**Hand-over after the customer visit: restaurant delivery robot**

The customer rents equipment to restaurants that are short of waiting staff. They want a driverless, wheeled dish carrier with open shelves. Staff load it, pick a table on it and send it off. Units change venue often, ride in vans and are knocked by chairs and trolleys. We would supply 200 a year.

- **Load:** 30 kg, as 10 kg on each of three shelves. Trays are up to 450 x 280 mm, dishes up to 140 mm high.
- **Room:** at most 500 mm wide, 720 long and 1,400 high. It must turn round in a 900 mm aisle.
- **Mass:** 45 kg ready for work. Two people lift it into a van.
- **Floors:** tiles, often mopped and wet; ramps of 5 degrees, sills of 10 mm. Soup gets spilled on the robot.
- **Pace:** at least 0.75 m/s. From full speed it stops within 0.4 m on a wet, level floor.
- **Safety:** it must see chair legs and feet. Touching something with its leading end must stop it, over the full width in which its wheels run straight ahead. Emergency stop to ISO 13850, still working with one failed contact.
- **Dead robot:** staff must be able to push it clear without power.
- **Guidance already laid:** 30 mm magnetic tape, read from 20 to 30 mm above the floor, and 13.56 MHz tags.
- **Docks already owned:** for 25.6 V batteries, charging at 29.2 V and 5 A. Two sprung contacts stand 103 and 129 mm above the floor, an infrared beacon at 205 mm.
- **Running time:** 8 hours on a charge.
- **Service:** at the venue, with hand tools. Battery and drives must come out with the body in place.
- **Guests:** it speaks to them at the table.

Our shop machines, cuts, forms, welds and paints metal and assembles electrics. Regular suppliers cover castings, plastic mouldings, extrusions, forgings, rubber, springs, plating, circuit boards and standard parts.

---

**1. Loads that size the robot**

I allow 52 kg for the robot, so 82 kg laden. A 5 degree ramp then pulls 82 x 9.81 x sin 5° = 70 N. The other cases are a wet stop, a sill, a loaded shelf end and careless lifting.

**2. Turning in 900 mm: drive wheels in the middle**

With the driven axle 100 mm from one end of a 600 mm base, the far corner would sweep √(200² + 500²) = 539 mm, a 1.08 m circle. That fails. With the axle in the middle, the farthest corner, on the safety edge, sweeps √(230² + 325²) = 398 mm, a 796 mm circle. Four 75 mm castors carry the ends.

Swung straight out, the castors measure 449 mm across. That is 25 mm past the skirt on each side, where they could touch a foot. A guard of 2 mm aluminium down each side, 460 mm wide over both, encloses their sweep and shuts off the drive wheels too.

Each drive is a 165 mm hub motor rated at 7.5 N m. A geared motor would resist being pushed when dead; a hub motor rolls freely once its brake is lifted. The ramp and about 16 N of rolling drag need 86 x 0.0825 / 2 = 3.5 N m a wheel. At 100 rpm the robot does 0.86 m/s.

**3. Six wheels on an uneven floor: sprung trailing arms**

Rigid drive wheels would hang whenever the castors stood on high tiles. A vertical slide has little guide length under so low a base and would tend to cock when braking. Each motor therefore hangs on an arm of 6 mm S235 plate, 120 mm behind its pivot, with 7 degrees or 15 mm of travel each way.

- The spring gives 277 N at 56 mm from the pivot: 277 x 56 / 120 = 129 N at the tyre. With the drive's own weight this makes about 168 N.
- The tyre stands 63.5 mm outside the arm and twists it with 10.7 N m, about 19 MPa where the spring perch's slot weakens it.
- Two bronze bushes, 44.5 mm between middles, see about 2 MPa. They turn on a ground C45 sleeve clamped in a 3 mm fork.
- The pivot is only 37 mm up, so braking takes 37 / 120 = 0.31 of its force off the tyre. Two tyres can still brake with 170 N dry (friction 0.6) and 92 N wet (0.3).

**4. Stopping, and freeing a dead robot**

Two 5 N m spring brakes give 2 x 5 / 0.0825 = 121 N, against the ramp's 70 N. One twist-lock knob lifts both through cables, without power. It sits inside the scanner slot, 50 mm from the right side, where nothing runs into it.

**5. Seeing feet, touching softly**

A scanner on the head would look over the tables. I put it in a slot through the leading half of the base, 218 to 265 mm above the floor. From there it sees about 260 degrees, at chair-leg height. Ultrasonic pairs watch both ends.

The safety edge has 18 mm of soft depth, too little for a stop from full speed. Scanner and sonar therefore slow the robot to 0.15 m/s near obstacles. From there braking on a wet floor takes 0.15² / (2 x 92 / 82) = 10 mm, plus the switching travel. The edge runs 28 mm above the floor over the guards' full 460 mm. Ends that rose under the skirt would leave 62 mm beneath them in line with the tyres' outer faces, enough for a toe.

**6. A base that takes knocks**

A thermoformed shell would dent less but needs a frame inside to carry the rack. A welded skin of 1.2 mm DC01 does both jobs, on a 3 mm S235 pan.

The slot leaves the deck's end overhanging. The rear rack bolts stand 164 mm beyond the slot's wall and carry up to 400 N, with all dishes at the shelves' open ends: 66 N m on side skins 115 mm deep, about 12 MPa.

Electrics lie under a gasketed hatch, the battery under the slot behind a door. Welded arches shut the wheels off.

**7. Shelves open to the waiter**

Shelves on the column alone would put 294 N x 0.28 m = 82 N m into a foot 30 mm deep, a couple of 2.7 kN in thin deck sheet. Upright posts at all four corners would stand in the way of hands. I use two side frames of 30 x 1.2 square tube whose rear legs lean 28 degrees, on bolts 408 mm apart.

The top shelf overhangs its legs by 330 mm. With 98 N at its far edge, each side of the 20 x 3 rim sees 16.2 N m, or 81 MPa. S235 takes that, as it yields at 235 MPa. But someone who lifts half the robot there, 255 N, brings it to 211 MPa, and a jerk could bend it. A deeper rim or proper lifting grips must be worked out.

**8. Screen and column**

An 8 inch panel computer leans back 20 degrees, its middle about 1.19 m above the floor. The stop button is on the back of the head. The 110 x 30 column hides the cables and is welded to all three shelves.

**9. Power and cables**

- A 25.6 V, 20 Ah lithium iron phosphate pack holds 512 Wh. At an estimated 50 W, 80 percent of it lasts 8.2 hours.
- Copper bars at the dock's two heights and a separate socket charge it, each through its own diode.
- One contact of the stop drops the motor contactor, the other the driver's enable.
- Motor leads leave through the spigots and hang in loops for the arms' travel. Floor sensor leads pass glands. Head cables run inside the column. The control board's plugs sit under the hatch.

**Making 200 a year**

- *Sheet parts:* laser cut and bent, without dedicated tools. Bends keep to common radii, and tabs and returns leave room for the punch.
- *Rack:* sawn tube with plain mitres; rims bent the easy way from flat bar; welded in a jig with the deck's holes.
- *Turned parts:* sleeves, rods and bush bosses from bar. Boss bores are reamed after welding.
- *Milled parts:* acetal contact block and copper bars.
- *Finish:* powder coat after welding with threads plugged; zinc on arms and most loose small steel parts.
- *Bought:* motors with brakes, castors, battery, driver, sensors, safety edge, screen and switches.

**Assembly and service**

1. Pan upside down: buffers, spring rods, drives, guards, castors, floor sensors, nose plate.
2. Stand it on its wheels; fit board tray and driver.
3. Build the body with rack, front fittings and head. The rear rack bolts, under the leaning legs, need an angled key.
4. Lower the body on to two pins; eight M5 screws from below.
5. Connect through the hatch; fit the battery; close up.

The battery comes out after four door screws, its plug and a two-screw clamp. With the robot raised, the castors turned clear of the guard and the arm held against its spring, a drive comes out downward once its leads and release cable are free and its guard, droop stop and pivot screw are off.

**Check against the brief**

- *Load 30 kg:* met by calculation, 81 MPa in the top rim against 235; to be tested with rough handling.
- *Trays and dishes:* met. 328 x 527 mm inside the rims; 162 mm over the rim at the tightest shelf.
- *Size:* met. 651 long, 1,257 high, body 400 wide; 460 wide over the guards, which enclose the castors' sweep. That leaves the bumpers 69 mm of length and 40 of width.
- *Turning in 900 mm:* met as drawn, 796; the bumpers must keep within the 900 too.
- *Mass 45 kg:* missed, about 52 kg estimated. Brakes, closed floor, guards and wide safety edge cost weight. I see no cheap way to save 7 kg, and bumpers and torsion bar add some: would the customer accept that? Each kilogram more also lengthens the wet stop by 0.86² / (2 x 92) = 0.004 m.
- *Pace:* met on the level, 0.86 m/s; missed on ramps, where the controller holds 0.4 m/s. Either the customer agrees to that, or to 0.45 m of braking there from 0.75 m/s, all that the brakes can do, for which tyres with more wet grip must be found.
- *Wet stop:* 0.86² / (2 x 92 / 82) = 0.33 m of braking, which leaves 0.08 s for the brakes to close; to be tested. If they are slower, the controller must hold 0.75 m/s, which leaves 0.2 s. From full speed down the ramp it would be 0.6 m dry and about 1.4 m wet. On ramps the controller therefore holds 0.4 m/s, told by a tag laid before each end. Wet grip leaves 92 - 70 = 22 N there, so braking takes 0.4² x 82 / (2 x 22) = 0.30 m. Near obstacles on a ramp it slows to 0.07 m/s, from which braking takes 9 mm; from 0.15 m/s it would take 42 mm, more than the edge's soft depth.
- *Ramp:* met forward; climbing takes 86 N of 111 N wet grip, and on the way down 92 N of wet grip holds 70 N. Backing uphill has only 92 N for the 86; to be tested, and tyres with more grip chosen if it slips.
- *Sills:* to be tested. From standstill the leading castors need about 217 N; the tyres give 247 N dry but 111 N wet, so a wet sill needs a run-up. After a stop at a sill, which a tag marks, the controller backs off 200 mm at 0.15 m/s while the sonar behind is clear. On the way back (111 - 16) x 0.2 = 19 J bring the laden robot to √(2 x 19 / 82) = 0.68 m/s.
- *Spills:* to be tested.
- *Knocks and van rides:* no sum covers them; dents and shaken joints to be tested.
- *Seeing:* missed for feet; chair legs to be tested. The scanner's plane passes over a stretched-out foot, which only the ultrasonic pair can see; if that misses it, the edge meets it at full speed. A second scanner, its place still to be worked out, must look ahead at foot height. The control board's 5 V supply, nearly full with one, must grow for it.
- *Touch stop:* missed above the edge, where a touch is not felt, and at the column's end, which has no edge but leads when the robot backs off or docks. The edge itself spans 460 mm against 370 over the tyres, 28 mm above the floor all along. Stopping within it is to be tested. Switched bumpers must cover the leading faces of base, rack and shelves above it, and the column's end with the guards' tails, but leave the view of scanners and sonar, the contact bars, the battery door's vents and the shelves' openings free. How they are carried and switched has to be worked out.
- *Emergency stop:* two channels, either of which alone cuts the motors and closes the brakes, so one failed contact is covered; ISO 13850 to be assessed.
- *Pushing when dead:* the brakes lift without power; the pull that the knob needs is to be tested.
- *Tape and tags:* tape sensors met at 25 mm; tag reading to be tested.
- *Docks:* voltage and heights met, with a 25.6 V pack, bars at 103 and 129 mm and infrared eyes at 205; docking to be tested. The guards end 2 mm short of the contact bars and leave 202 mm free between them.
- *8 hours:* to be tested. With a second scanner of 2 W they take 52 x 8 / 512 = 81 percent of the pack.
- *Service:* met, with the robot raised or laid on its side for a drive. The torsion bar must unbolt from each arm, and the bumper before the battery door must come off with hand tools.
- *Speech:* speaker fitted; loudness to be tested.

One more weak spot: the sprung drives leave only 170 N on the empty robot's castors. About 25 N sideways at the top bar starts to lift one side, and the body then leans on the other spring. Grip needs these springs, so a torsion bar must tie the arms together; the castors still lift at 25 N, but the bar then resists the lean, until the tyre lifts too at up to 52 x 9.81 x 157 / 1090 = 73 N. Toppling, and grip on uneven tiles, are to be tested. The bar's stiffness and path have to be worked out: a tape sensor's plug lies on the line of the pivots.

**Open points**

The model that follows lacks bumpers, torsion bar and the foot scanner with its larger 5 V supply. Its release waits for them, for the rim or grips, and for the answers on mass and ramp pace.

design.py (build123d, millimetres) builds the pieces and their assembly, and ends with product, the parts list, where each made piece names the folder of its shop programs. Its other words: bodies: what moves as one, the first standing still; joins: how the copies of a body hold; joints: a tree, each at 0 in the pose drawn; stops: copies that meet at the end of a range; couples: gears, screws, belts and cables; rolls: how it runs on the floor; springs: their two ends; cables: drawn only; order: each copy with the way it comes from, and how far; show: about six seconds of the product at work; along: threaded on before the wire is fixed; carries: the load of its use; yearly: how many are made in a year; spec: the ratings, loads, sizes and flows of such a product; drives: what moves each axis; tools: tool points with their payload. Part 1 of 3:

FILE: design.py
"""Restaurant delivery robot: a sheet-steel base on two sprung drive wheels and four castors, a welded rack, a column and a touch screen."""
import math
from itertools import pairwise

from build123d import *


# ---------------------------------------------------------------- base shell
BASE_W, BASE_L, DECK = 400, 600, 380
SKIN, BEND_R, EDGE_R = 1.2, 1.6, 2.8  # sheet; inside radius of its bends, and of the two long top edges
HEM, HEM_TAB, HEM_TAB_L, HEM_SCREW, RELIEF = 8, 23, 20, 13, 2  # return under sides and front, and its tabs for the shell screws
SIDE_SCREWS = [(side * (BASE_W / 2 - HEM_SCREW), y) for side in (1, -1) for y in (-155, 155, 265)]
FRONT_SCREWS = [(side * 92, HEM_SCREW - BASE_L / 2) for side in (1, -1)]
PIN_D, PIN_L, PIN_HOLE = 6, 16, 7  # two pins in the pan guide the shell down
PINS = [(side * (BASE_W / 2 - HEM_SCREW), y) for side, y in ((1, 205), (-1, -252))]
SLOT_Y, SLOT_LOW, SLOT_HIGH = 22, 218, 265  # the scanner looks out through this slot
HATCH_W, HATCH_L, HATCH_Y, HATCH_GAP = 326, 406, -48, 0.8
HATCH_NOTCH = (14, 2)  # for a blade that lifts it
HATCH_SCREWS = [(x, HATCH_Y + y) for x in (150, -150) for y in (-190, 190)]
FRAME_T, FRAME_W, FRAME_END, FRAME_SIDE = 1.5, 388, 205, 28  # doubler under the deck
LEDGE, LEDGE_LAP, SEAL_W, SEAL_T, SEAL_PLAY = 20, 10, 7, 2, 0.5  # the hatch squeezes its gasket to the doubler's thickness
STIFFENER_W, STIFFENER_H = 15, 16
DOOR_W, DOOR_H, DOOR_T, DOOR_Z, DOORWAY_W, DOORWAY_TOP = 290, 108, 2, 158, 250, 206
DOOR_SCREWS = [(x, DOOR_Z + z) for x in (135, -135) for z in (-38, 38)]
LIGHT_ROWS = [(-110, 256, 6), (-185, 214, 9)]  # y, z and number of the lit slots in the left side
LIGHT_PITCH, LIGHT_SLOT, LIGHT_SLANT = 20, (20, 8), 45
SCANNER_Y, SCANNER_SCREWS, SCANNER_LEAD_Z = 200, 60, 232
RELEASE_X, RELEASE_Z, RELEASE_NECK, RELEASE_PULL = 150, 241, 22, 12  # the knob that frees both brakes lies in the slot, out of the scanner's view, and is reached from the side

# ---------------------------------------------------------------- front panel
CHIN_W, CHIN_Z, CHIN_DEEP, RIB_Z = 136, 48, 40, 50
RIB_T, RIB_TOP, RIB_TIP = 2, 160, 8  # the chin's cheeks run on up behind the panel
CHIN_PLAY, CHIN_LAP, CHIN_DRAIN = 4, 6, 3  # the chin goes down through a notch in the pan, which its cover laps
WINDOW_W, WINDOW_H, WINDOW_Z, WINDOW_SCREWS = 64, 44, 205, (80, 60)
PANE = (92, 72, 3)
SPEAKER_AT, JACK_AT, BUTTON_AT = (-80, 197), (79, 185), (117, 185)
SPEAKER_D, SPEAKER_NECK, JACK_NECK, BUTTON_NECK, STOP_NECK = 46, 36, 12, 22, 16
BLOCK_W, BLOCK_H, BLOCK_T, BLOCK_R, BLOCK_EDGE, BLOCK_Z = 108, 56, 14, 8, 1.5, 116
BLOCK_SCREWS, BLOCK_BORE, BLOCK_SUNK = (96, 44), 6, 3
BLOCK_CUTOUT = (72, 44)
BAR_L, BAR_W, BAR_T, BAR_R, BAR_PITCH = 92, 14, 14, 3, 26  # charging contacts
BAR_SUNK, BAR_PLAY, BAR_SCREWS, BAR_TAP, BAR_DRILL = 2, 0.3, 50, 9.5, 11
BAR_SLEEVE, BAR_HOLE = 6, 6.2  # brass sleeves carry the screws' pull through the acetal
SONAR_Z, SONAR_NOSE, SONAR_EYES, SONAR_SCREWS = 74, (54, 20), 29, (60, -16)

# ---------------------------------------------------------------- rack
TUBE, TUBE_T, TUBE_R = 30, 1.2, 2
FRAME_X, POST_Y, RACK_TOP, TOP_END, RAIL_END, LEAN = 182, -276, 1090, -106, 258, 28
RACK_BOLT_Y = (-222, 186)
SLEEVE_D, SLEEVE_T, SLEEVE_HOLE, VENT_D = 14, 2, 14.5, 4  # keeps the bolt from crushing the rail
SHELF_W, SHELF_FRONT, SHELF_REAR, SHELF_R = 2 * FRAME_X - TUBE, -269, 264, 25
SHELF_Z = (597, 822, 1004)
RIM_H, RIM_T, RIM_R, RIM_GAP = 20, 3, 3, 1
POST_L = RACK_TOP - TUBE - DECK
RAIL_L = RAIL_END - SKIN - POST_Y
TOP_MITRE = (90 - LEAN) / 2
KNEE_Y = TOP_END - TUBE / 2 * math.tan(math.radians(TOP_MITRE))  # where the middle lines of top bar and leg meet
TOP_L = KNEE_Y - POST_Y - TUBE / 2
LEG_L = (RACK_TOP - DECK - 1.5 * TUBE) / math.cos(math.radians(LEAN))

# ---------------------------------------------------------------- column and head
COLUMN_W, COLUMN_D, COLUMN_R, COLUMN_T, COLUMN_Y, COLUMN_H = 110, 30, 10, TUBE_T, -284, 722
FOOT_T, FOOT_SCREWS, FOOT_SLOT = 5, (72, 12), (30, 16)
FOOT_PAD, FOOT_SEAL_T = (88, 21, 2), 3  # the column stands on this pad, and squeezes the gasket round it to the pad's thickness
COLUMN_Z = DECK + FOOT_PAD[2]
SEAT_W, SEAT_D, SEAT_T, SEAT_Y = 170, 36, 3, 4
SEAT_SCREWS = [(x, -273) for x in (75, -75)]
CABLE_HOLE, CABLE_CLEAR, GLAND = 16, 20, 12  # grommet holes, room for a grommet's flange, and the glands' thread
HEAD_W, HEAD_H, HEAD_D, HEAD_R, HEAD_TILT, HEAD_OVER = 232, 152, 50, 10 + SKIN, 20, 21
FLANGE_W, FLANGE_D, FLANGE_T, FLANGE_SCREWS = 150, 38, 3, (132, 20)
SEAM_X, SEAM_GAP = 90, 0.4  # the band's welded seam
RING_T, RING_W, BACK_T, BACK_SCREWS, STOP_Y = 2, 14, 2, (212, 110), 24
SCREEN_W, SCREEN_H, SCREEN_T, DISPLAY = 198, 128, 6, (172, 100)
SCREEN_BODY, LCD, BEZEL_T = (170, 100, 12), (178, 106, 3), 1
GASKET_T, GASKET_SET = 3, 2  # as cut, and squeezed
CLAMP_L, CLAMP_REACH, CLAMP_X, CLAMP_SCREWS = 70, 18, 76, 50

# ---------------------------------------------------------------- chassis
CASTOR_D, CASTOR_W, CASTOR_H, CASTOR_TRAIL = 75, 25, 100, 30
CASTOR_PLATE, CASTOR_HOLES, CASTOR_HOLE, CASTOR_T = (67, 77), (51.5, 61.5), 8.2, 2.5
CASTORS = [(x, y) for y in (-252, 205) for x in (157, -157)]
PAN_T, PAN_INSET = 3, 4
PAN_TOP = CASTOR_H + PAN_T
ARCH_X, ARCH_W, ARCH_L, ARCH_TOP, ARCH_T, ARCH_GAP = 136.5, 105, 184, 186, 1.5, 0.2  # inside sizes; they shut the wheels off from the electrics
GUARD_X, GUARD_TAIL, GUARD_NOSE, GUARD_Z = 230, -324, 296.5, 20  # one down each side encloses the sweep of both castors
GUARD_T, GUARD_R, GUARD_LAP, GUARD_END = 2, 10, (193, -293), 101  # its flange laps the pan's edges, and its tail leaves the middle free for the dock
GUARD_SCREWS = [(165, 252.5), (165, 140), (165, -140), (111, -268)]  # the last one holds the tail
BATTERY, BATTERY_Y, PAD_T, PAD_SET = (200, 160, 92), 185, 3, 2  # the pad as cut, and squeezed
TRAY_WALL, TRAY_PLAY, RAMP_W, RAMP_L, RAMP_ANGLE = 35, 1, 164, 14, 10
RAMP_PLAY, PAN_WINDOW_L = 0.6, 164  # the battery tray covers the pan's one window, and its ramp fills the end of it
KEEPER_L, KEEPER_W, KEEPER_T, KEEPER_Z, KEEPER_SCREWS = 246, 20, 3, 20, 228  # the bar that clamps the battery
BRACKET_W, BRACKET_T, BRACKET_Y, BRACKET_FOOT, BRACKET_Z = 100, 2, 150, 62, 24
BRACKET_SCREWS, BRACKET_SCREW_Y = 70, 96
TAPE_SENSOR, TAPE_Z = (160, 25, 30), 40
READER, READER_SCREWS, READER_DROP = (60, 56, 30), 80, 40
NOSE_W, NOSE_T, NOSE_FOOT, NOSE_Z, NOSE_TOP = 250, 3, 38, 28, 86  # the plate under the leading end
NOSE_SCREWS = [(side * 112, y) for side in (1, -1) for y in (270, 284)]
EDGE_L, EDGE_H, EDGE_DEEP, EDGE_RAIL = 460, 25, 25, 7  # its safety edge runs low across both guards
EDGE_SCREW_PITCH, EDGE_LEAD_HOLE = 90, 8
FLOOR_LEADS = {"front tape": (0, -78), "tags": (0, 52), "rear tape": (0, 78), "nose sonar": (140, 280), "edge": (164, 280)}  # glands in the pan
MOTOR_LEADS, MOTOR_LEADS_HOLE = (50, 62), 20
MOTOR_CORES = {"phases": (6, -2, 3), "encoder": (4, 3, -2.5), "brake": (3, -2, -3.5)}  # each lead's diameter, and its place in the pan's grommet

# ---------------------------------------------------------------- drive, measured outward from the middle
WHEEL_D, WHEEL_W, TRACK, RIM_D, TYRE_R = 165, 45, 325, 130, 8  # 6.5 inch hub motor
AXLE_Z = WHEEL_D / 2
BRAKE_D, BRAKE_L, SPIGOT_D, SPIGOT_L, MOTOR_PCD, MOTOR_TAP = 87, 36, 25, 8, 56, 12  # its brake housing is its flange
LEVER_R, LEVER_W, LEVER_T, CABLE_STOP_Z = 64, 8, 6, 30  # the brake's hand release
ARM_X, ARM_T, ARM_W, ARM_HEAD, TONGUE_W = 99, 6, 34, 76, 20
PIVOT_Y, PIVOT_Z, SWING = 120, 37, 7  # the arm trails from a low pivot, so that braking takes only 0.31 of its force off the tyre; it swings 15 mm each way
PIVOT_D, PIVOT_FIT, PIVOT_HOLE = 12, 11.95, 8.2  # the bushes turn on a sleeve, which an M8 screw clamps in the fork
FORK_X, FORK_SPAN, FORK_W, FORK_T, FORK_PLAY = 108, 57, 44, 3, 0.5
FORK_ROOT, FORK_TIP, FORK_END = 16, 26, 10  # below this depth its lugs taper to this width, and end this far below the pivot
FORK_JIG, FORK_JIG_D = 30, 5  # two holes for the welding jig's pins
BUSH_D, BUSH_PRESS, BUSH_L, BUSH_FLANGE, BUSH_T, BOSS_D = 18, 0.04, 12, 24, 3, 25  # s7 in H7
BOSS_L = FORK_SPAN - FORK_PLAY - 2 * BUSH_T
WELD_PLAY, LEAD_IN = 0.3, 0.5
PERCH_Z, PERCH_W, PERCH_TAB, PERCH_SLOT = 46, 30, 12, (17, 14)
ROD_X, ROD_Y, ROD_D, ROD_L, ROD_THREAD, ROD_PITCH, ROD_HOLE = 118, LEVER_R, 12, 166, 45, 1.25, 12.2
END_TAP, END_DRILL = 16, 20  # M6 in the rod's foot
SPRING_D, SPRING_WIRE, SPRING_COILS, SPRING_FITTED, SPRING_FREE = 22, 3.2, 18, 110, 141  # 9 N/mm, 280 N as fitted: with its own weight the wheel bears 170 N
SEAT_WASHER, THIN_NUT, RUBBER_D, RUBBER_T, STOP_WASHER, BUFFER_H = 2.5, 6, 24, 3, 1.6, 15
ROD_WASHER = (13, 37, 3)  # spreads the spring's force over the wheel arch
FLANGE_X = ARM_X + ARM_T / 2
ROD_Z = PIVOT_Z + (PERCH_Z - ARM_T - PIVOT_Z) / math.cos(math.radians(SWING)) - (PIVOT_Y - ROD_Y + RUBBER_D / 2) * math.tan(math.radians(SWING)) - RUBBER_T  # the perch lands on the rubber washer

# ---------------------------------------------------------------- electrics, all under the hatch
TRAY_W, TRAY_L, TRAY_Y, TRAY_T, TRAY_LIP, TRAY_LIFT = 296, 130, -161, 2, 16, 20
TRAY_TOP = PAN_TOP + TRAY_LIFT + TRAY_T
TRAY_SCREWS = [(side * x, y) for side in (1, -1) for x, y in ((112, -218), (132, -103))]
EAR_T = 3  # mounting ears of the bought units
DRIVER_AT, DRIVER, DRIVER_HOLES = (0, -18), (150, 97, 32), (140, 60)
DRIVER_Z = PAN_TOP + TRAY_LIFT
CONVERTER_AT, CONVERTER, CONVERTER_HOLES = (-58, -157), (64, 32, 18), (54, 0)
TERMINALS_AT, TERMINALS, TERMINALS_HOLES = (-66, -194), (74, 30, 15), (64, 0)
CONTACTOR_AT, CONTACTOR, CONTACTOR_HOLES = (-122, -141), (34, 60, 45), (0, 50)
FUSE_AT, FUSE, FUSE_HOLES = (-60, -119), (84, 32, 20), (74, 0)
POLES, POLE_PITCH, POLE_ROWS, SOCKET_H = 4, 13, 14, 8
BOARD_AT, BOARD, BOARD_HOLES, BOARD_LIFT = (62, -160), (150, 100, 1.6), (140, 90), 8
BOARD_Z = TRAY_TOP + BOARD_LIFT
PLUG_PITCH, PLUG_ROW, POWER_PLUGS = 16, 42, {"supply": (-66, 20), "panel": (-66, -20)}
REAR_PLUGS = ("contactor", "battery", "driver", "front tape", "tags", "rear tape", "nose sonar", "edge")
FRONT_PLUGS = ("lights", "dock", "speaker", "screen", "stop", "sonar", "release", "scanner")
BOARD_PLUGS = POWER_PLUGS | {name: ((k - 3.5) * PLUG_PITCH, y) for row, y in ((REAR_PLUGS, PLUG_ROW), (FRONT_PLUGS, -PLUG_ROW)) for k, name in enumerate(row)}
MOTOR_SOCKETS = {"phases": 52, "encoder": 34, "brake": 16}
DRIVER_SOCKETS = {"minus": (-52, -38), "plus": (-34, -38), "bus": (38, -38)} | {(side, name): (side * x, 24) for side in (1, -1) for name, x in MOTOR_SOCKETS.items()}

# ---------------------------------------------------------------- standard parts
CLEAR = {3: 3.4, 4: 4.5, 5: 5.5, 6: 6.6, 8: 9}  # ISO 273
PITCH = {3: 0.5, 4: 0.7, 5: 0.8, 6: 1, 8: 1.25}
BUTTON_HEAD = {3: (5.7, 1.65, 2), 4: (7.6, 2.2, 2.5), 5: (9.5, 2.75, 3), 6: (10.5, 3.3, 4), 8: (14, 4.4, 5)}  # ISO 7380: head, height, key
CAP_HEAD = {4: (7, 4, 3), 8: (13, 8, 6)}  # ISO 4762
CLINCH = {3: (4.2, 6.3, 1.5), 4: (5.4, 7.9, 2), 5: (6.4, 8.7, 2)}  # hole, body, height
WELD_NUT_HOLE = 10.5  # DIN 929 M8

UP, DOWN = (Align.CENTER, Align.CENTER, Align.MIN), (Align.CENTER, Align.CENTER, Align.MAX)
SIDES = (1, -1)


def grid(across, along, at=(0, 0)):
    """The corners of a hole pattern; two holes if one of its sizes is 0."""
    return [(at[0] + x, at[1] + y) for x in sorted({-across / 2, across / 2}) for y in sorted({-along / 2, along / 2})]


def on_sides(*points):
    """These points of the right side, then the same on the left."""
    return [(side * x, y) for side in SIDES for x, y in points]


SHELL_SCREWS = SIDE_SCREWS + FRONT_SCREWS
CASTOR_SCREWS = [p for at in CASTORS for p in grid(*CASTOR_HOLES, at)]
GUARD_BOLTS = on_sides(*GUARD_SCREWS)
RODS = on_sides((ROD_X, ROD_Y))
BRACKET_BOLTS = grid(BRACKET_SCREWS, 2 * BRACKET_SCREW_Y)
READER_BOLTS = grid(READER_SCREWS, 0)
TOP_NUTS = BRACKET_BOLTS + READER_BOLTS + GUARD_BOLTS
STANDOFFS = TRAY_SCREWS + grid(*DRIVER_HOLES, DRIVER_AT)
RACK_BOLTS = [(side * FRAME_X, y) for side in SIDES for y in RACK_BOLT_Y]
UNIT_SCREWS = [p for holes, at in ((CONVERTER_HOLES, CONVERTER_AT), (TERMINALS_HOLES, TERMINALS_AT), (CONTACTOR_HOLES, CONTACTOR_AT), (FUSE_HOLES, FUSE_AT)) for p in grid(*holes, at)]
MOTOR_BOLTS = grid(MOTOR_PCD / math.sqrt(2), MOTOR_PCD / math.sqrt(2))
BATTERY_Z = PAN_TOP + SKIN
EDGE_Z = NOSE_Z + EDGE_H / 2
EDGE_SCREWS = [(k * EDGE_SCREW_PITCH, 0) for k in range(-2, 3)]
EDGE_LEAD = (FLOOR_LEADS["edge"][0], EDGE_Z)


def folded(line, thickness, *radii):
    """Section of a sheet that is bent along this middle line; one inside radius for all bends, one for each, or none for mitres."""
    points = [Vector(p) for p in line]
    normals = [(b - a).normalized().rotate(Axis.Z, 90) for a, b in pairwise(points)]
    shifts = [normals[0], *((a + b) / (1 + a.dot(b)) for a, b in pairwise(normals)), normals[-1]]
    left, right = ([p + shift * way * thickness / 2 for p, shift in zip(points, shifts)] for way in SIDES)
    with BuildSketch() as section:
        Polygon(*left, *reversed(right), align=None)
        for k, (a, b) in enumerate(pairwise(normals) if radii else (), 1):
            inside, outside = (left[k], right[k]) if a.cross(b).Z > 0 else (right[k], left[k])
            radius = radii[(k - 1) % len(radii)]
            fillet(section.vertices().sort_by_distance(outside)[0], radius + thickness)
            fillet(section.vertices().sort_by_distance(inside)[0], radius)
    return section.sketch


def circles(d, points):
    """Round holes of one size."""
    with BuildSketch() as holes:
        with Locations(*points):
            Circle(d / 2)
    return holes.sketch


def outline(*points):
    """Half section of a turned piece, as (radius, z)."""
    with BuildSketch(Plane.XZ) as section:
        Polygon(*points, align=None)
    return section.sketch


def box_section(width, depth, radius, wall):
    with BuildSketch() as section:
        RectangleRounded(width, depth, radius)
        RectangleRounded(width - 2 * wall, depth - 2 * wall, radius - wall, mode=Mode.SUBTRACT)
    return section.sketch


def saw_cut(z, mitre):
    """A saw cut through the tube's axis at z, rising toward +x by the mitre."""
    return Plane((0, 0, z), z_dir=(-math.sin(math.radians(mitre)), 0, math.cos(math.radians(mitre))))


def blind_hole(d, thread, depth):
    """Half section of a blind tapped hole that goes down from z = 0, with the drill's point."""
    core = (d - PITCH[d]) / 2
    return outline((0, 0), (d / 2, 0), (d / 2, -thread), (core, -thread), (core, -depth), (0, -depth - 0.6 * core))


# ================================================================ chassis
def make_chassis_pan():
    ramp_end = BATTERY_Y + BATTERY[1] / 2 + RAMP_L + RAMP_PLAY
    with BuildPart() as pan:
        with BuildSketch() as plan:
            with Locations((0, PAN_INSET / 2)):  # it runs on under the rear wall, which has no return
                Rectangle(BASE_W - 2 * PAN_INSET, BASE_L - PAN_INSET)
            with Locations((0, -BASE_L / 2)):
                Rectangle(CHIN_W + 2 * CHIN_PLAY, 2 * (CHIN_DEEP + CHIN_PLAY), mode=Mode.SUBTRACT)
            fillet(plan.vertices(), 4)
            with Locations(*on_sides((ARCH_X, 0))):
                RectangleRounded(ARCH_W, ARCH_L, 4, mode=Mode.SUBTRACT)
            with Locations((0, ramp_end - PAN_WINDOW_L / 2)):
                RectangleRounded(RAMP_W + 2 * RAMP_PLAY, PAN_WINDOW_L, PAN_T / 2, mode=Mode.SUBTRACT)
            add(circles(WELD_NUT_HOLE, CASTOR_SCREWS), mode=Mode.SUBTRACT)
            add(circles(CLINCH[4][0], TOP_NUTS + STANDOFFS), mode=Mode.SUBTRACT)
            add(circles(CLINCH[5][0], NOSE_SCREWS), mode=Mode.SUBTRACT)
            add(circles(CLEAR[6], SHELL_SCREWS), mode=Mode.SUBTRACT)  # M5, with play for the welded shell
            add(circles(PIN_D, PINS), mode=Mode.SUBTRACT)
            add(circles(GLAND + 0.2, FLOOR_LEADS.values()), mode=Mode.SUBTRACT)
            add(circles(MOTOR_LEADS_HOLE, on_sides(MOTOR_LEADS)), mode=Mode.SUBTRACT)
        extrude(amount=PAN_T)
    return pan.part


def make_wheel_arch():
    x, y, high = (ARCH_W + ARCH_T) / 2, (ARCH_L + ARCH_T) / 2, ARCH_TOP - PAN_TOP
    z, short = high + ARCH_T / 2, ARCH_T + 1
    with BuildPart() as arch:
        with BuildSketch(Plane.XZ):
            add(folded([(-x, 0), (-x, z), (x, z), (x, 0)], ARCH_T, ARCH_T))
        extrude(amount=ARCH_L / 2 - short, both=True)
        with BuildSketch(Plane.YZ):
            add(folded([(-y, 0), (-y, z), (y, z), (y, 0)], ARCH_T, ARCH_T))
        extrude(amount=ARCH_W / 2 - short, both=True)
        with Locations(*grid(2 * x, 0)):  # below the bends the walls run on into the welded corners
            Box(ARCH_T, ARCH_L - ARCH_GAP, high - short, align=UP)
        with Locations(*grid(0, 2 * y)):
            Box(ARCH_W - ARCH_GAP, ARCH_T, high - short, align=UP)
        with Locations(*grid(0, 2 * ROD_Y, (ROD_X - ARCH_X, 0))):  # for the guide rod and the release cable, so that it serves both sides
            Hole(ROD_HOLE / 2)
        with Locations((ARM_X - ARCH_X, 0)):
            Hole(CLEAR[6] / 2)
    return arch.part


def make_battery_tray():
    x, y, z = BATTERY[0] / 2 + TRAY_PLAY + SKIN / 2, BATTERY[1] / 2, SKIN / 2
    wall, ramp = -y - PAD_SET - SKIN / 2, math.radians(RAMP_ANGLE)
    with BuildPart() as tray:
        with BuildSketch(Plane.XZ.offset(8 - y)):
            add(folded([(-x, TRAY_WALL), (-x, z), (x, z), (x, TRAY_WALL)], SKIN, BEND_R))
        extrude(amount=2 * y - 10)
        with BuildSketch(Plane.YZ):  # the battery rides up this ramp, whose tip lies below the pan's face, and slides in against the wall
            add(folded([(wall, TRAY_WALL), (wall, z), (y, z), (y + RAMP_L * math.cos(ramp), z - RAMP_L * math.sin(ramp))], SKIN, BEND_R))
        extrude(amount=RAMP_W / 2, both=True)
        with BuildSketch(Plane.XY.offset(TRAY_WALL)):  # ears for the clamp
            for side in SIDES:
                add(folded([(side * x, y - 20), (side * x, y - SKIN / 2), (side * KEEPER_L / 2, y - SKIN / 2)], SKIN, BEND_R))
        extrude(amount=2 * (KEEPER_Z - TRAY_WALL))
        extrude(Plane.XZ.offset(-y) * circles(CLINCH[5][0], grid(KEEPER_SCREWS, 0, (0, KEEPER_Z))), SKIN, mode=Mode.SUBTRACT)
    return tray.part


def make_battery_pad():
    with BuildPart() as pad:
        with BuildSketch():
            RectangleRounded(RAMP_W - 4, KEEPER_W + 6, 3)
        extrude(amount=PAD_T)
    return pad.part


def make_battery_clamp():
    with BuildPart() as clamp:
        with BuildSketch():
            RectangleRounded(KEEPER_L, KEEPER_W, 4)
            add(circles(CLEAR[5], grid(KEEPER_SCREWS, 0)), mode=Mode.SUBTRACT)
        extrude(amount=KEEPER_T)
    return clamp.part


def make_side_guard(side):
    x, y, z = side * (GUARD_X - GUARD_T / 2), GUARD_TAIL + GUARD_T / 2, CASTOR_H - GUARD_T / 2
    short, (tail_x, tail_y) = GUARD_R + 2 * GUARD_T, GUARD_SCREWS[-1]
    with BuildPart() as guard:
        with BuildSketch(Plane.XY.offset(GUARD_Z)):
            add(folded([(side * GUARD_END, y), (x, y), (x, GUARD_NOSE)], GUARD_T, GUARD_R))
        extrude(amount=CASTOR_H - GUARD_Z - 2.5 * GUARD_T)
        with BuildSketch(Plane.XZ.offset(-GUARD_NOSE)):  # the flanges stop short of the corner's bend
            add(folded([(side * GUARD_LAP[0], z), (x, z), (x, z - 20)], GUARD_T, GUARD_T))
        extrude(amount=GUARD_NOSE - GUARD_TAIL - short)
        with BuildSketch(Plane.YZ.offset(side * GUARD_END)):
            add(folded([(GUARD_LAP[1], z), (y, z), (y, z - 20)], GUARD_T, GUARD_T))
        extrude(amount=side * (GUARD_X - short - GUARD_END))
        with BuildSketch(Plane.XY.offset(CASTOR_H - GUARD_T)):  # tongues under the pan, between castor plates and shell screws
            with Locations(*[(side * (across + 14), along) for across, along in GUARD_SCREWS[:-1]]):
                RectangleRounded(42, 13, 3)
            with Locations((side * tail_x, tail_y - 11)):
                RectangleRounded(20, 42, 3)
            add(circles(CLEAR[4], [(side * across, along) for across, along in GUARD_SCREWS]), mode=Mode.SUBTRACT)
        extrude(amount=GUARD_T)
    return guard.part


def make_sensor_bracket():
    y, z = -BRACKET_T / 2, CASTOR_H - BRACKET_T / 2
    with BuildPart() as bracket:
        with BuildSketch(Plane.YZ):
            add(folded([(-BRACKET_FOOT, z), (y, z), (y, BRACKET_Z)], BRACKET_T, BRACKET_T))
        extrude(amount=BRACKET_W / 2, both=True)
        with Locations(*grid(BRACKET_SCREWS, 0, (0, BRACKET_SCREW_Y - BRACKET_Y))):
            Hole(CLEAR[4] / 2)
        with BuildSketch(Plane.XZ):
            with Locations(*grid(BRACKET_SCREWS, 0, (0, TAPE_Z + 3))):
                SlotCenterToCenter(12, CLEAR[4], rotation=90)  # sets the sensor's height
            add(circles(CABLE_CLEAR, [(0, TAPE_Z + 3)]))
        extrude(amount=BRACKET_T, mode=Mode.SUBTRACT)
    return bracket.part


def make_nose_plate():
    y, z = -NOSE_T / 2, CASTOR_H - NOSE_T / 2
    with BuildPart() as nose:
        with BuildSketch(Plane.YZ):
            add(folded([(-NOSE_FOOT, z), (y, z), (y, NOSE_Z)], NOSE_T, NOSE_T))
        extrude(amount=NOSE_W / 2, both=True)
        with BuildSketch(Plane.XZ):  # its wings back the ends of the safety edge
            with Locations((0, (NOSE_Z + NOSE_TOP) / 2)):
                RectangleRounded(EDGE_L, NOSE_TOP - NOSE_Z, 5)
        extrude(amount=NOSE_T)
        with Locations(*[(x, y - BASE_L / 2) for x, y in NOSE_SCREWS]):
            Hole(CLEAR[5] / 2)
        with BuildSketch(Plane.XZ):
            with Locations((0, SONAR_Z)):
                SlotOverall(SONAR_NOSE[0] + 0.6, SONAR_NOSE[1] + 0.6)
            add(circles(CLEAR[3], grid(SONAR_SCREWS[0], 0, (0, SONAR_Z + SONAR_SCREWS[1]))))
            add(circles(CLEAR[4], [(x, EDGE_Z + up) for x, up in EDGE_SCREWS]))
            add(circles(EDGE_LEAD_HOLE, [EDGE_LEAD]))
        extrude(amount=NOSE_T, mode=Mode.SUBTRACT)
    return nose.part


# ================================================================ suspension
def make_pivot_fork():
    """Built with its web's upper face on z = 0."""
    x, z, drop = (FORK_SPAN + FORK_T) / 2, -FORK_T / 2, CASTOR_H - PIVOT_Z
    low = -drop - FORK_END
    with BuildPart() as fork:
        with BuildSketch(Plane.XZ):
            add(folded([(-x, low), (-x, z), (x, z), (x, low)], FORK_T, FORK_T))
        extrude(amount=FORK_W / 2, both=True)
        with BuildSketch(Plane.YZ) as lug:
            half = [(FORK_TIP / 2, low), (FORK_W / 2, -FORK_ROOT), (FORK_W / 2, 0)]
            Polygon(*half, *[(-y, z) for y, z in reversed(half)], align=None)
            fillet(lug.vertices().group_by(Axis.Y)[0], 10)
        extrude(amount=FORK_SPAN, both=True, mode=Mode.INTERSECT)
        with Locations(*grid(FORK_JIG, 0)):
            Hole(FORK_JIG_D / 2)
        extrude(Plane.YZ * circles(PIVOT_HOLE, [(0, -drop)]), FORK_SPAN, both=True, mode=Mode.SUBTRACT)
    return fork.part


def make_pivot_sleeve():
    with BuildPart() as sleeve:
        Cylinder(PIVOT_FIT / 2, FORK_SPAN, align=UP)
        chamfer(sleeve.edges().filter_by(GeomType.CIRCLE), 0.3)
        Hole(PIVOT_HOLE / 2)
    return sleeve.part


def make_swing_arm():
    """Built about the wheel's axis: X toward the pivot, Y up."""
    pivot = Vector(PIVOT_Y, PIVOT_Z - AXLE_Z)
    tip = pivot + (Vector(0, ARCH_TOP - BUFFER_H - TONGUE_W / 2 - AXLE_Z) - pivot).rotate(Axis.Z, SWING)  # the tongue swings up against the buffer
    head, eye, ahead = ARM_HEAD / 2, ARM_W / 2, pivot.normalized()
    upper, lower = (ahead.rotate(Axis.Z, side * math.degrees(math.acos((head - eye) / pivot.length))) for side in SIDES)  # square to its two straight edges
    with BuildPart() as arm:
        with BuildSketch() as flat:
            with BuildLine():
                ThreePointArc(upper * head, -ahead * head, lower * head)
                Line(lower * head, pivot + lower * eye)
                ThreePointArc(pivot + lower * eye, pivot + ahead * eye, pivot + upper * eye)
                Line(pivot + upper * eye, upper * head)
            make_face()
            with Locations((tip.X, tip.Y / 2)):
                SlotCenterToCenter(tip.Y, TONGUE_W, rotation=90)
            fillet([v for v in flat.vertices() if v.X < 0 < v.Y < tip.Y - 1], 6)  # the tongue's root
            Circle((SPIGOT_D + WELD_PLAY) / 2, mode=Mode.SUBTRACT)
            add(circles(CLEAR[6], MOTOR_BOLTS), mode=Mode.SUBTRACT)
            add(circles(BOSS_D + WELD_PLAY, [pivot]), mode=Mode.SUBTRACT)
            with Locations((ROD_Y, PERCH_Z - AXLE_Z - ARM_T / 2)):
                Rectangle(PERCH_TAB + WELD_PLAY, ARM_T + WELD_PLAY, mode=Mode.SUBTRACT)
        extrude(amount=ARM_T / 2, both=True)
    return arm.part


def make_spring_perch():
    reach = ROD_X - FLANGE_X
    with BuildPart() as perch:
        with BuildSketch():
            Circle(PERCH_W / 2)
            Rectangle(reach, PERCH_W, align=(Align.MAX, Align.CENTER))
            Rectangle(reach + ARM_T, PERCH_TAB, align=(Align.MAX, Align.CENTER))  # this tab goes through the arm
            SlotOverall(*PERCH_SLOT, rotation=90, mode=Mode.SUBTRACT)  # it swings past the rod
        extrude(amount=ARM_T)
    return perch.part


def make_guide_rod():
    r, c = ROD_D / 2, 2 * LEAD_IN
    with BuildPart() as rod:
        revolve(outline((0, 0), (r - LEAD_IN, 0), (r, LEAD_IN), (r, ROD_L - c), (r - c, ROD_L), (0, ROD_L)), Axis.Z)  # M12 x 1.25 at the top
        revolve(Rot(0, 180, 0) * blind_hole(6, END_TAP, END_DRILL), Axis.Z, mode=Mode.SUBTRACT)
    return rod.part


def make_spring():
    with BuildPart() as spring:
        Cylinder(SPRING_D / 2, SPRING_FITTED, align=UP)
        Hole(SPRING_D / 2 - SPRING_WIRE)
    return spring.part


def make_bush_boss():
    with BuildPart() as boss:
        Cylinder(BOSS_D / 2, BOSS_L, align=UP)
        Hole(BUSH_D / 2)  # H7
        chamfer(boss.edges().filter_by(GeomType.CIRCLE), LEAD_IN)
    return boss.part


# ================================================================ board tray
def make_board_tray():
    x, z = (TRAY_W - TRAY_T) / 2, TRAY_T / 2
    with BuildPart() as tray:
        with BuildSketch(Plane.XZ.offset(-TRAY_Y)):
            add(folded([(-x, TRAY_LIP), (-x, z), (x, z), (x, TRAY_LIP)], TRAY_T, TRAY_T))
        extrude(amount=TRAY_L / 2, both=True)
        with Locations(*TRAY_SCREWS):
            Hole(CLEAR[4] / 2)
        with Locations(*UNIT_SCREWS):
            Hole(CLINCH[4][0] / 2)
        with Locations(*grid(*BOARD_HOLES, BOARD_AT)):
            Hole(CLINCH[3][0] / 2)
    return tray.part


def make_control_board():
    with BuildPart() as board:
        with BuildSketch():
            Rectangle(*BOARD[:2])
            add(circles(3.2, grid(*BOARD_HOLES)), mode=Mode.SUBTRACT)
        extrude(amount=BOARD[2])
    return board.part


# ================================================================ base shell
def light_plane(y, z, x=-BASE_W / 2):
    """On the left side, looking in, with X along a row of lit slots."""
    return Plane((x, y, z), x_dir=(0, -math.cos(math.radians(LIGHT_SLANT)), math.sin(math.radians(LIGHT_SLANT))), z_dir=(1, 0, 0))


def make_hood():
    x, low, high, hem = (BASE_W - SKIN) / 2, PAN_TOP + SKIN / 2, DECK - SKIN / 2, BASE_W / 2 - HEM
    front, rear = SKIN - BASE_L / 2, BASE_L / 2
    with BuildPart() as hood:
        with BuildSketch(Plane.XZ.offset(-rear)):
            add(folded([(-hem, low), (-x, low), (-x, high), (x, high), (x, low), (hem, low)], SKIN, BEND_R, EDGE_R, EDGE_R, BEND_R))
        extrude(amount=rear - front)
        with BuildSketch(Plane.XY.offset(PAN_TOP)):  # tabs for the shell screws and the pins
            with Locations(*[(math.copysign(BASE_W / 2 - (HEM_TAB + HEM - 1) / 2, x), y) for x, y in SIDE_SCREWS + PINS]):
                Rectangle(HEM_TAB - HEM + 1, HEM_TAB_L)
        extrude(amount=SKIN)
        for d, points in ((CLINCH[5][0], SIDE_SCREWS), (PIN_HOLE, PINS)):
            extrude(Plane.XY.offset(PAN_TOP) * circles(d, points), SKIN, mode=Mode.SUBTRACT)
        with BuildSketch(Plane.YZ) as slot:  # its corners follow the bends of bay floor and roof
            Polygon((SLOT_Y, SLOT_LOW), (rear, SLOT_LOW), (rear, SLOT_LOW - 10), (rear + 10, SLOT_LOW - 10), (rear + 10, SLOT_HIGH + 10), (rear, SLOT_HIGH + 10),
                    (rear, SLOT_HIGH), (SLOT_Y, SLOT_HIGH), align=None)
            fillet([slot.vertices().sort_by_distance((rear, z))[0] for z in (SLOT_LOW, SLOT_HIGH)], BEND_R + SKIN)
            fillet(slot.vertices().sort_by_distance((SLOT_Y, SLOT_LOW))[0], BEND_R)
        extrude(amount=BASE_W, both=True, mode=Mode.SUBTRACT)
        with BuildSketch(Plane.XY.offset(DECK)):
            with Locations((0, HATCH_Y)):
                RectangleRounded(HATCH_W, HATCH_L, 5)
            add(circles(WELD_NUT_HOLE, RACK_BOLTS))
            add(circles(CLEAR[5], SEAT_SCREWS))
            add(circles(CLEAR[6], grid(*FOOT_SCREWS, (0, COLUMN_Y))))  # M5, with play for the welded rack
            add(circles(CABLE_CLEAR, [(0, COLUMN_Y)]))
        extrude(amount=-SKIN, mode=Mode.SUBTRACT)
        for y, z, count in LIGHT_ROWS:
            with BuildSketch(light_plane(y, z)):
                with GridLocations(LIGHT_PITCH, 0, count, 1):
                    SlotOverall(*LIGHT_SLOT, rotation=90)
            extrude(amount=SKIN, mode=Mode.SUBTRACT)
    return hood.part


def make_front_panel():
    """Built lying: X across, Y the height above the floor, the outer face on z = 0."""
    low, z, start, end = PAN_TOP + SKIN / 2, -SKIN / 2, CHIN_W / 2, BASE_W / 2 - HEM
    with BuildPart() as panel:
        with BuildSketch() as face:
            with Locations((0, PAN_TOP)):
                Rectangle(BASE_W, DECK - PAN_TOP, align=(Align.CENTER, Align.MIN))
            fillet(face.vertices().group_by(Axis.Y)[-1], EDGE_R + SKIN)
            fillet(face.vertices().group_by(Axis.Y)[0], BEND_R + SKIN)
            with Locations((0, CHIN_Z)):
                Rectangle(CHIN_W, PAN_TOP - CHIN_Z + 1, align=(Align.CENTER, Align.MIN))
            fillet(face.vertices().group_by(Axis.Y)[0], 6)
            with Locations(*grid(start + end, 0, (0, PAN_TOP))):  # room for the returns and their reliefs
                Rectangle(end - start, 2 * (BEND_R + 2 * SKIN), mode=Mode.SUBTRACT)
        extrude(amount=-SKIN)
        with BuildSketch(*[Plane.YZ.offset(side * (start + end) / 2) for side in SIDES]):  # the returns
            add(folded([(low + HEM, z), (low, z), (low, -HEM)], SKIN, BEND_R))
        extrude(amount=(end - start) / 2 - RELIEF, both=True)
        with BuildSketch(Plane.XZ.offset(-PAN_TOP - SKIN)):  # their tabs for the shell screws
            with Locations(*[(x, -HEM_TAB) for x, _ in FRONT_SCREWS]):
                Rectangle(HEM_TAB_L, HEM_TAB - HEM + 1, align=(Align.CENTER, Align.MIN))
            add(circles(CLINCH[5][0], [(x, -HEM_SCREW) for x, _ in FRONT_SCREWS]), mode=Mode.SUBTRACT)
        extrude(amount=SKIN)
        with BuildSketch():
            with Locations((0, WINDOW_Z)):
                RectangleRounded(WINDOW_W, WINDOW_H, 1)
            with Locations((0, BLOCK_Z)):
                RectangleRounded(*BLOCK_CUTOUT, 4)
            with Locations((0, SONAR_Z)):
                SlotOverall(SONAR_NOSE[0] + 0.6, SONAR_NOSE[1] + 0.6)
            for at, neck in ((SPEAKER_AT, SPEAKER_NECK), (JACK_AT, JACK_NECK), (BUTTON_AT, BUTTON_NECK)):
                add(circles(neck + 0.2, [at]))
            add(circles(CLEAR[3], grid(*WINDOW_SCREWS, (0, WINDOW_Z)) + grid(SONAR_SCREWS[0], 0, (0, SONAR_Z + SONAR_SCREWS[1]))))
            add(circles(CLINCH[3][0], grid(*BLOCK_SCREWS, (0, BLOCK_Z))))
        extrude(amount=-SKIN, mode=Mode.SUBTRACT)
    return panel.part


def make_chin_rib():
    """Built lying: X back from the panel, Y the height above the floor."""
    deep = CHIN_DEEP - SKIN
    with BuildPart() as rib:
        with BuildSketch() as flat:
            Polygon((0, RIB_Z), (deep, RIB_Z), (deep, BLOCK_Z), (RIB_TIP, RIB_TOP), (0, RIB_TOP), align=None)
            fillet([v for v in flat.vertices() if v.X > 0], 3)
        extrude(amount=RIB_T / 2, both=True)
    return rib.part


def make_chin_cover():
    """Floor and back of the chin, between its ribs, and a collar that lands on the pan all round the notch."""
    front, back, lap = SKIN - BASE_L / 2, CHIN_DEEP - BASE_L / 2, CHIN_PLAY + CHIN_LAP
    floor, wall, top = RIB_Z + SKIN / 2, back - SKIN / 2, PAN_TOP + SKIN / 2
    with BuildPart() as cover:
        with BuildSketch(Plane.XY.offset(PAN_TOP)) as collar:
            with Locations((0, back + lap)):
                Rectangle(CHIN_W + 2 * lap, CHIN_DEEP + lap - HEM, align=(Align.CENTER, Align.MAX))
            fillet(collar.vertices().group_by(Axis.Y)[-1], 4)
            with Locations((0, back + BEND_R + SKIN / 2)):
                Rectangle(CHIN_W, 2 * CHIN_DEEP, align=(Align.CENTER, Align.MAX), mode=Mode.SUBTRACT)
        extrude(amount=SKIN)
        with BuildSketch(Plane.YZ):
            add(folded([(front, floor), (wall, floor), (wall, top), (back + lap, top)], SKIN, BEND_R))
        extrude(amount=CHIN_W / 2 - RIB_T, both=True)
        extrude(Plane.XY.offset(RIB_Z) * circles(CHIN_DRAIN, [(0, (front + back) / 2)]), SKIN, mode=Mode.SUBTRACT)
    return cover.part


def make_bay_floor():
    wall, floor, rear, foot = SLOT_Y - SKIN / 2, SLOT_LOW - SKIN / 2, (BASE_L - SKIN) / 2, PAN_TOP + SKIN
    with BuildPart() as bay:
        with BuildSketch(Plane.YZ):
            add(folded([(wall, SLOT_HIGH), (wall, floor), (rear, floor), (rear, foot)], SKIN, BEND_R))
        extrude(amount=BASE_W / 2 - SKIN, both=True)
        fillet(bay.edges().filter_by(Axis.Y).group_by(Axis.Z)[0], BEND_R)
        with BuildSketch(Plane.XZ.offset(-BASE_L / 2)):
            with Locations((0, foot)):
                RectangleRounded(DOORWAY_W, 2 * (DOORWAY_TOP - foot), 5)
            add(circles(CLINCH[4][0], DOOR_SCREWS))
        extrude(amount=SKIN, mode=Mode.SUBTRACT)
        extrude(Plane.XZ.offset(-SLOT_Y) * circles(GLAND + 0.2, [(0, SCANNER_LEAD_Z + 4)]), SKIN, mode=Mode.SUBTRACT)
        extrude(Plane.XZ.offset(-SLOT_Y) * circles(RELEASE_NECK + 0.2, [(RELEASE_X, RELEASE_Z)]), SKIN, mode=Mode.SUBTRACT)
        with Locations(*grid(SCANNER_SCREWS, SCANNER_SCREWS, (0, SCANNER_Y))):
            Hole(CLEAR[3] / 2, DECK)
    return bay.part


def make_bay_roof():
    roof, rear = SLOT_HIGH + SKIN / 2, (BASE_L - SKIN) / 2
    with BuildPart() as bay:
        with BuildSketch(Plane.YZ):
            add(folded([(SLOT_Y - 5, roof), (rear, roof), (rear, DECK - SKIN)], SKIN, BEND_R))
        extrude(amount=BASE_W / 2 - SKIN, both=True)
        fillet(bay.edges().filter_by(Axis.Y).group_by(Axis.Z)[-1], EDGE_R)
    return bay.part


def make_deck_frame():
    front = SKIN - BASE_L / 2
    with BuildPart() as frame:
        with BuildSketch():
            with Locations((0, (front + FRAME_END) / 2)):
                RectangleRounded(FRAME_W, FRAME_END - front, 5)
            with Locations((0, HATCH_Y)):
                RectangleRounded(HATCH_W, HATCH_L, 5, mode=Mode.SUBTRACT)
            with Locations((0, FRAME_END)):
                RectangleRounded(FRAME_W - 2 * FRAME_SIDE, 2 * (FRAME_END - HATCH_Y - HATCH_L / 2 - LEDGE), 10, mode=Mode.SUBTRACT)
            add(circles(WELD_NUT_HOLE, RACK_BOLTS), mode=Mode.SUBTRACT)
            add(circles(CLEAR[6], SEAT_SCREWS + grid(*FOOT_SCREWS, (0, COLUMN_Y))), mode=Mode.SUBTRACT)
            add(circles(CABLE_CLEAR, [(0, COLUMN_Y)]), mode=Mode.SUBTRACT)
        extrude(amount=FRAME_T)
    return frame.part


def make_hatch():
    with BuildPart() as hatch:
        with BuildSketch():
            RectangleRounded(HATCH_W - 2 * HATCH_GAP, HATCH_L - 2 * HATCH_GAP, 5)
            with Locations((0, HATCH_L / 2 - HATCH_GAP)):
                RectangleRounded(HATCH_NOTCH[0], 2 * HATCH_NOTCH[1], 1.5, mode=Mode.SUBTRACT)
            add(circles(CLEAR[4], [(x, y - HATCH_Y) for x, y in HATCH_SCREWS]), mode=Mode.SUBTRACT)
        extrude(amount=SKIN)
    return hatch.part


def make_hatch_ledge():
    with BuildPart() as ledge:
        with BuildSketch():
            RectangleRounded(HATCH_W + 2 * LEDGE_LAP, HATCH_L + 2 * LEDGE_LAP, 10)
            RectangleRounded(HATCH_W - 2 * LEDGE, HATCH_L - 2 * LEDGE, 5, mode=Mode.SUBTRACT)
            add(circles(CLINCH[4][0], [(x, y - HATCH_Y) for x, y in HATCH_SCREWS]), mode=Mode.SUBTRACT)
        extrude(amount=SKIN)
    return ledge.part


def make_hatch_gasket():
    with BuildPart() as gasket:
        extrude(box_section(HATCH_W - 2 * SEAL_PLAY, HATCH_L - 2 * SEAL_PLAY, SEAL_W + 1, SEAL_W), SEAL_T)
    return gasket.part


def stiffener_section():
    """An angle under the hatch, about the ledge's edge: its flat lands on the ledge, and its leg drops inside."""
    x, z = -1.5 * FRAME_T, FRAME_T / 2
    return folded([(x, FRAME_T - STIFFENER_H), (x, z), (STIFFENER_W - 2 * FRAME_T, z)], FRAME_T, FRAME_T)


def make_side_stiffener():
    flat, (x, y) = STIFFENER_W - 2 * FRAME_T, HATCH_SCREWS[1]
    with BuildPart() as angle:
        extrude(Plane.XZ * stiffener_section(), HATCH_L / 2 - LEDGE - 8, both=True)
        with BuildSketch():  # its flat runs on to the screws
            with Locations((flat, 0)):
                RectangleRounded(flat - 1, HATCH_L - 2 * (LEDGE - flat), 3, align=(Align.MAX, Align.CENTER))
            add(circles(CLEAR[4], grid(0, 2 * (y - HATCH_Y), (x - HATCH_W / 2 + LEDGE, 0))), mode=Mode.SUBTRACT)
        extrude(amount=FRAME_T)
    return angle.part


def make_end_stiffener():
    with BuildPart() as angle:
        extrude(Plane.XZ * stiffener_section(), HATCH_W / 2 - LEDGE - 8, both=True)
    return angle.part


def make_battery_door():
    with BuildPart() as door:
        with BuildSketch():
            RectangleRounded(DOOR_W, DOOR_H, 5)
            add(circles(CLEAR[4], [(x, z - DOOR_Z) for x, z in DOOR_SCREWS]), mode=Mode.SUBTRACT)
            with GridLocations(LIGHT_PITCH, 0, 9, 1):
                SlotOverall(40, 4, rotation=90, mode=Mode.SUBTRACT)  # vents
        extrude(amount=DOOR_T)
    return door.part


def make_window():
    with BuildPart() as pane:
        with BuildSketch():
            RectangleRounded(*PANE[:2], 3)
            add(circles(CLEAR[3], grid(*WINDOW_SCREWS)), mode=Mode.SUBTRACT)
        extrude(amount=PANE[2])
    return pane.part


def make_contact_block():
    with BuildPart() as block:
        with BuildSketch():
            RectangleRounded(BLOCK_W, BLOCK_H, BLOCK_R)
        extrude(amount=BLOCK_T)
        chamfer(block.edges().group_by(Axis.Z)[-1], BLOCK_EDGE)
        with BuildSketch(Plane.XY.offset(BLOCK_T)):
            with GridLocations(0, BAR_PITCH, 1, 2):
                SlotOverall(BAR_L + BAR_PLAY, BAR_W + BAR_PLAY)
        extrude(amount=-BAR_SUNK, mode=Mode.SUBTRACT)
        with Locations(*grid(BAR_SCREWS, BAR_PITCH)):
            Hole(BAR_HOLE / 2)
        with Locations(*[(x, y, BLOCK_T) for x, y in grid(*BLOCK_SCREWS)]):
            CounterBoreHole(CLEAR[3] / 2, BLOCK_BORE / 2, BLOCK_SUNK)
    return block.part


def make_contact_bar():
    with BuildPart() as bar:
        with BuildSketch():
            SlotOverall(BAR_L, BAR_W)
        extrude(amount=BAR_T)
        fillet(bar.edges().group_by(Axis.Z)[-1], BAR_R)
        for x, y in grid(BAR_SCREWS, 0):
            revolve(Location((x, y, 0), (0, 180, 0)) * blind_hole(4, BAR_TAP, BAR_DRILL), Axis((x, y, 0), (0, 0, 1)), mode=Mode.SUBTRACT)
    return bar.part


# ================================================================ rack; each tube is built along Z, with +X toward the outside of its frame
def make_rail():
    with BuildPart() as rail:
        extrude(Plane.XY.offset(-TUBE) * box_section(TUBE, TUBE, TUBE_R, TUBE_T), RAIL_L + TUBE)
        split(bisect_by=saw_cut(0, -45), keep=Keep.TOP)
        bolts = [(0, y - POST_Y) for y in RACK_BOLT_Y]
        extrude(Plane.YZ * circles(SLEEVE_D - 2 * SLEEVE_T, bolts), -TUBE, mode=Mode.SUBTRACT)
        extrude(Plane.YZ * circles(SLEEVE_HOLE, bolts), TUBE, mode=Mode.SUBTRACT)
        extrude(Plane.YZ * circles(VENT_D, [(0, RAIL_L / 2)]), TUBE, mode=Mode.SUBTRACT)
    return rail.part


def make_post():
    with BuildPart() as post:
        extrude(Plane.XY.offset(-TUBE) * box_section(TUBE, TUBE, TUBE_R, TUBE_T), POST_L + TUBE / 2)
        split(bisect_by=saw_cut(0, -45), keep=Keep.TOP)
    return post.part


def make_top_bar():
    with BuildPart() as bar:
        extrude(box_section(TUBE, TUBE, TUBE_R, TUBE_T), TOP_L + TUBE)
        split(bisect_by=saw_cut(TOP_L, TOP_MITRE), keep=Keep.BOTTOM)
    return bar.part


def make_leg():
    with BuildPart() as leg:
        extrude(Plane.XY.offset(-TUBE) * box_section(TUBE, TUBE, TUBE_R, TUBE_T), LEG_L + 2 * TUBE)
        split(bisect_by=saw_cut(0, -TOP_MITRE), keep=Keep.TOP)
        split(bisect_by=saw_cut(LEG_L, LEAN), keep=Keep.BOTTOM)
    return leg.part


def make_corner_cheek():
    with BuildPart() as cheek:
        with BuildSketch():
            Circle(TUBE - SKIN)
            Rectangle(TUBE, TUBE, align=Align.MIN, mode=Mode.INTERSECT)
        extrude(amount=SKIN / 2, both=True)
    return cheek.part


def make_corner_cap():
    with BuildPart() as cap:
        with BuildSketch():
            Circle(TUBE)
            Circle(TUBE - SKIN, mode=Mode.SUBTRACT)
            Rectangle(TUBE, TUBE, align=Align.MIN, mode=Mode.INTERSECT)
        extrude(amount=TUBE / 2, both=True)
    return cap.part


def make_rail_cap():
    with BuildPart() as cap:
        with BuildSketch():
            RectangleRounded(TUBE, TUBE, TUBE_R)
        extrude(amount=SKIN)
    return cap.part


def make_rail_sleeve():
    with BuildPart() as sleeve:
        Cylinder(SLEEVE_D / 2, TUBE - TUBE_T, align=UP)
        Hole(SLEEVE_D / 2 - SLEEVE_T)
    return sleeve.part


def make_shelf_floor():
    with BuildPart() as floor:
        with BuildSketch() as plan:
            Rectangle(SHELF_W - 2 * RIM_T, SHELF_REAR - SHELF_FRONT - 2 * RIM_T)
            fillet(plan.vertices().group_by(Axis.Y)[-1], SHELF_R - RIM_T)
            fillet(plan.vertices().group_by(Axis.Y)[0], RIM_R)
        extrude(amount=SKIN)
    return floor.part


def make_shelf_rim():
    x, y = (SHELF_W - RIM_T) / 2, (SHELF_REAR - SHELF_FRONT - RIM_T) / 2
    with BuildPart() as rim:
        extrude(folded([(RIM_GAP / 2, -y), (x, -y), (x, y), (-x, y), (-x, -y), (-RIM_GAP / 2, -y)], RIM_T, RIM_R, SHELF_R - RIM_T, SHELF_R - RIM_T, RIM_R), RIM_H, dir=(0, 0, 1))
    return rim.part


# ================================================================ column and head
def make_column():
    with BuildPart() as column:
        extrude(box_section(COLUMN_W, COLUMN_D, COLUMN_R, COLUMN_T), COLUMN_H + COLUMN_D)
        split(bisect_by=Plane(Location((0, 0, COLUMN_H), (-HEAD_TILT, 0, 0))), keep=Keep.BOTTOM)
    return column.part

def make_column_foot():
    inset = COLUMN_T + 0.1
    with BuildPart() as foot:
        with BuildSketch():
            RectangleRounded(COLUMN_W - 2 * inset, COLUMN_D - 2 * inset, COLUMN_R - inset)
            SlotOverall(*FOOT_SLOT, mode=Mode.SUBTRACT)
            add(circles(5, grid(*FOOT_SCREWS)), mode=Mode.SUBTRACT)  # M5
        extrude(amount=FOOT_T)
    return foot.part


def make_column_pad():
    with BuildPart() as pad:
        with BuildSketch():
            RectangleRounded(*FOOT_PAD[:2], 3)
            SlotOverall(*FOOT_SLOT, mode=Mode.SUBTRACT)
            add(circles(CLEAR[5], grid(*FOOT_SCREWS)), mode=Mode.SUBTRACT)
        extrude(amount=FOOT_PAD[2])
    return pad.part


def make_column_gasket():
    with BuildPart() as gasket:
        with BuildSketch():
            RectangleRounded(COLUMN_W, COLUMN_D, COLUMN_R)
            RectangleRounded(FOOT_PAD[0] + 2 * SEAL_PLAY, FOOT_PAD[1] + 2 * SEAL_PLAY, 3 + SEAL_PLAY, mode=Mode.SUBTRACT)
        extrude(amount=FOOT_SEAL_T)
    return gasket.part


def make_column_seat():
    with BuildPart() as seat:
        with BuildSketch():
            with Locations((0, SEAT_Y)):
                RectangleRounded(SEAT_W, SEAT_D, 4)
            Circle(CABLE_HOLE / 2, mode=Mode.SUBTRACT)
            add(circles(CLEAR[6], grid(*FOOT_SCREWS)), mode=Mode.SUBTRACT)
            add(circles(CLINCH[5][0], [(x, y - COLUMN_Y) for x, y in SEAT_SCREWS]), mode=Mode.SUBTRACT)
        extrude(amount=SEAT_T)
    return seat.part


def neck_plate(hole):
    with BuildSketch() as plate:
        RectangleRounded(FLANGE_W, FLANGE_D, 5)
        Circle(CABLE_CLEAR / 2, mode=Mode.SUBTRACT)
        add(circles(hole, grid(*FLANGE_SCREWS)), mode=Mode.SUBTRACT)
    return plate.sketch


def make_head_flange():
    with BuildPart() as flange:
        extrude(neck_plate(CLEAR[4]), FLANGE_T)
    return flange.part


def make_head_doubler():
    with BuildPart() as doubler:
        extrude(neck_plate(CLINCH[4][0]), FLANGE_T)
    return doubler.part


def make_head_band():
    """The head's pieces are built with its face on z = 0."""
    x, y = (HEAD_W - SKIN) / 2, (HEAD_H - SKIN) / 2
    with BuildPart() as band:
        with BuildSketch(Plane.XY.offset(-SKIN)):
            add(folded([(SEAM_X + SEAM_GAP, -y), (x, -y), (x, y), (-x, y), (-x, -y), (SEAM_X, -y)], SKIN, HEAD_R - SKIN))
        extrude(amount=SKIN + BACK_T - HEAD_D)
        with BuildSketch(Plane.XZ):
            add(circles(CABLE_HOLE, [(0, -HEAD_OVER)]))
            add(circles(CLEAR[4], grid(*FLANGE_SCREWS, (0, -HEAD_OVER))))
        extrude(amount=HEAD_H, mode=Mode.SUBTRACT)
    return band.part


def make_head_face():
    with BuildPart() as face:
        with BuildSketch():
            RectangleRounded(HEAD_W, HEAD_H, HEAD_R)
            RectangleRounded(SCREEN_BODY[0] + 1, SCREEN_BODY[1] + 1, 3, mode=Mode.SUBTRACT)
        extrude(amount=-SKIN)
    return face.part


def make_head_frame():
    inset = SKIN + 0.1
    with BuildPart() as ring:
        with BuildSketch():
            RectangleRounded(HEAD_W - 2 * inset, HEAD_H - 2 * inset, HEAD_R - inset)
            RectangleRounded(HEAD_W - 2 * (inset + RING_W), HEAD_H - 2 * (inset + RING_W / 2), 6, mode=Mode.SUBTRACT)
            add(circles(CLINCH[3][0], grid(*BACK_SCREWS)), mode=Mode.SUBTRACT)
        extrude(amount=RING_T)
    return ring.part


def make_head_back():
    with BuildPart() as back:
        with BuildSketch():
            RectangleRounded(HEAD_W, HEAD_H, HEAD_R)
            add(circles(CLEAR[3], grid(*BACK_SCREWS)), mode=Mode.SUBTRACT)
            add(circles(STOP_NECK + 0.2, [(0, STOP_Y)]), mode=Mode.SUBTRACT)
        extrude(amount=BACK_T)
    return back.part


def make_screen_gasket():
    with BuildPart() as gasket:
        with BuildSketch():
            RectangleRounded(SCREEN_W - 4, SCREEN_H - 4, 3)
            RectangleRounded(SCREEN_BODY[0] + 6, SCREEN_BODY[1] + 6, 3, mode=Mode.SUBTRACT)
        extrude(amount=GASKET_T)
    return gasket.part


def make_screen_clamp():
    leg = SCREEN_BODY[2] - GASKET_SET - SKIN
    with BuildPart() as clamp:
        with BuildSketch(Plane.XZ):
            add(folded([(-8, -SKIN / 2), (CLAMP_REACH, -SKIN / 2), (CLAMP_REACH, leg)], SKIN, BEND_R))
        extrude(amount=CLAMP_L / 2, both=True)
        with Locations(*grid(0, CLAMP_SCREWS)):
            Hole(CLEAR[4] / 2)
    return clamp.part


# ================================================================ bought: fasteners
def make_button_screw(d, length):
    head, high, key = BUTTON_HEAD[d]
    with BuildPart() as screw:
        with BuildSketch(Plane.XZ):
            with BuildLine():
                Polyline((0.3 * head, high), (0, high), (0, -length), (0.4 * d, -length), (d / 2, 0.1 * d - length), (d / 2, 0), (head / 2, 0), (head / 2, 0.15 * high))
                RadiusArc((0.3 * head, high), (head / 2, 0.15 * high), 0.6 * head)
            make_face()
        revolve(axis=Axis.Z)
        with BuildSketch(Plane.XY.offset(high)):
            RegularPolygon(key / 2, 6, major_radius=False)
        extrude(amount=-0.6 * high, mode=Mode.SUBTRACT)
    return screw.part


def make_cap_screw(d, length):
    head, high, key = CAP_HEAD[d]
    with BuildPart() as screw:
        Cylinder(head / 2, high, align=UP)
        Cylinder(d / 2, length, align=DOWN)
        rims = screw.edges().filter_by(GeomType.CIRCLE).group_by(Axis.Z)
        chamfer(rims[0] + rims[-1], 0.1 * d)
        with BuildSketch(Plane.XY.offset(high)):
            RegularPolygon(key / 2, 6, major_radius=False)
        extrude(amount=-0.55 * high, mode=Mode.SUBTRACT)
    return screw.part


def make_spring_pin():
    with BuildPart() as pin:
        Cylinder(PIN_D / 2, PIN_L, align=UP)
        chamfer(pin.edges().group_by(Axis.Z)[-1], 1.2, 0.8)
        Hole(PIN_D / 2 - 1.25)
    return pin.part
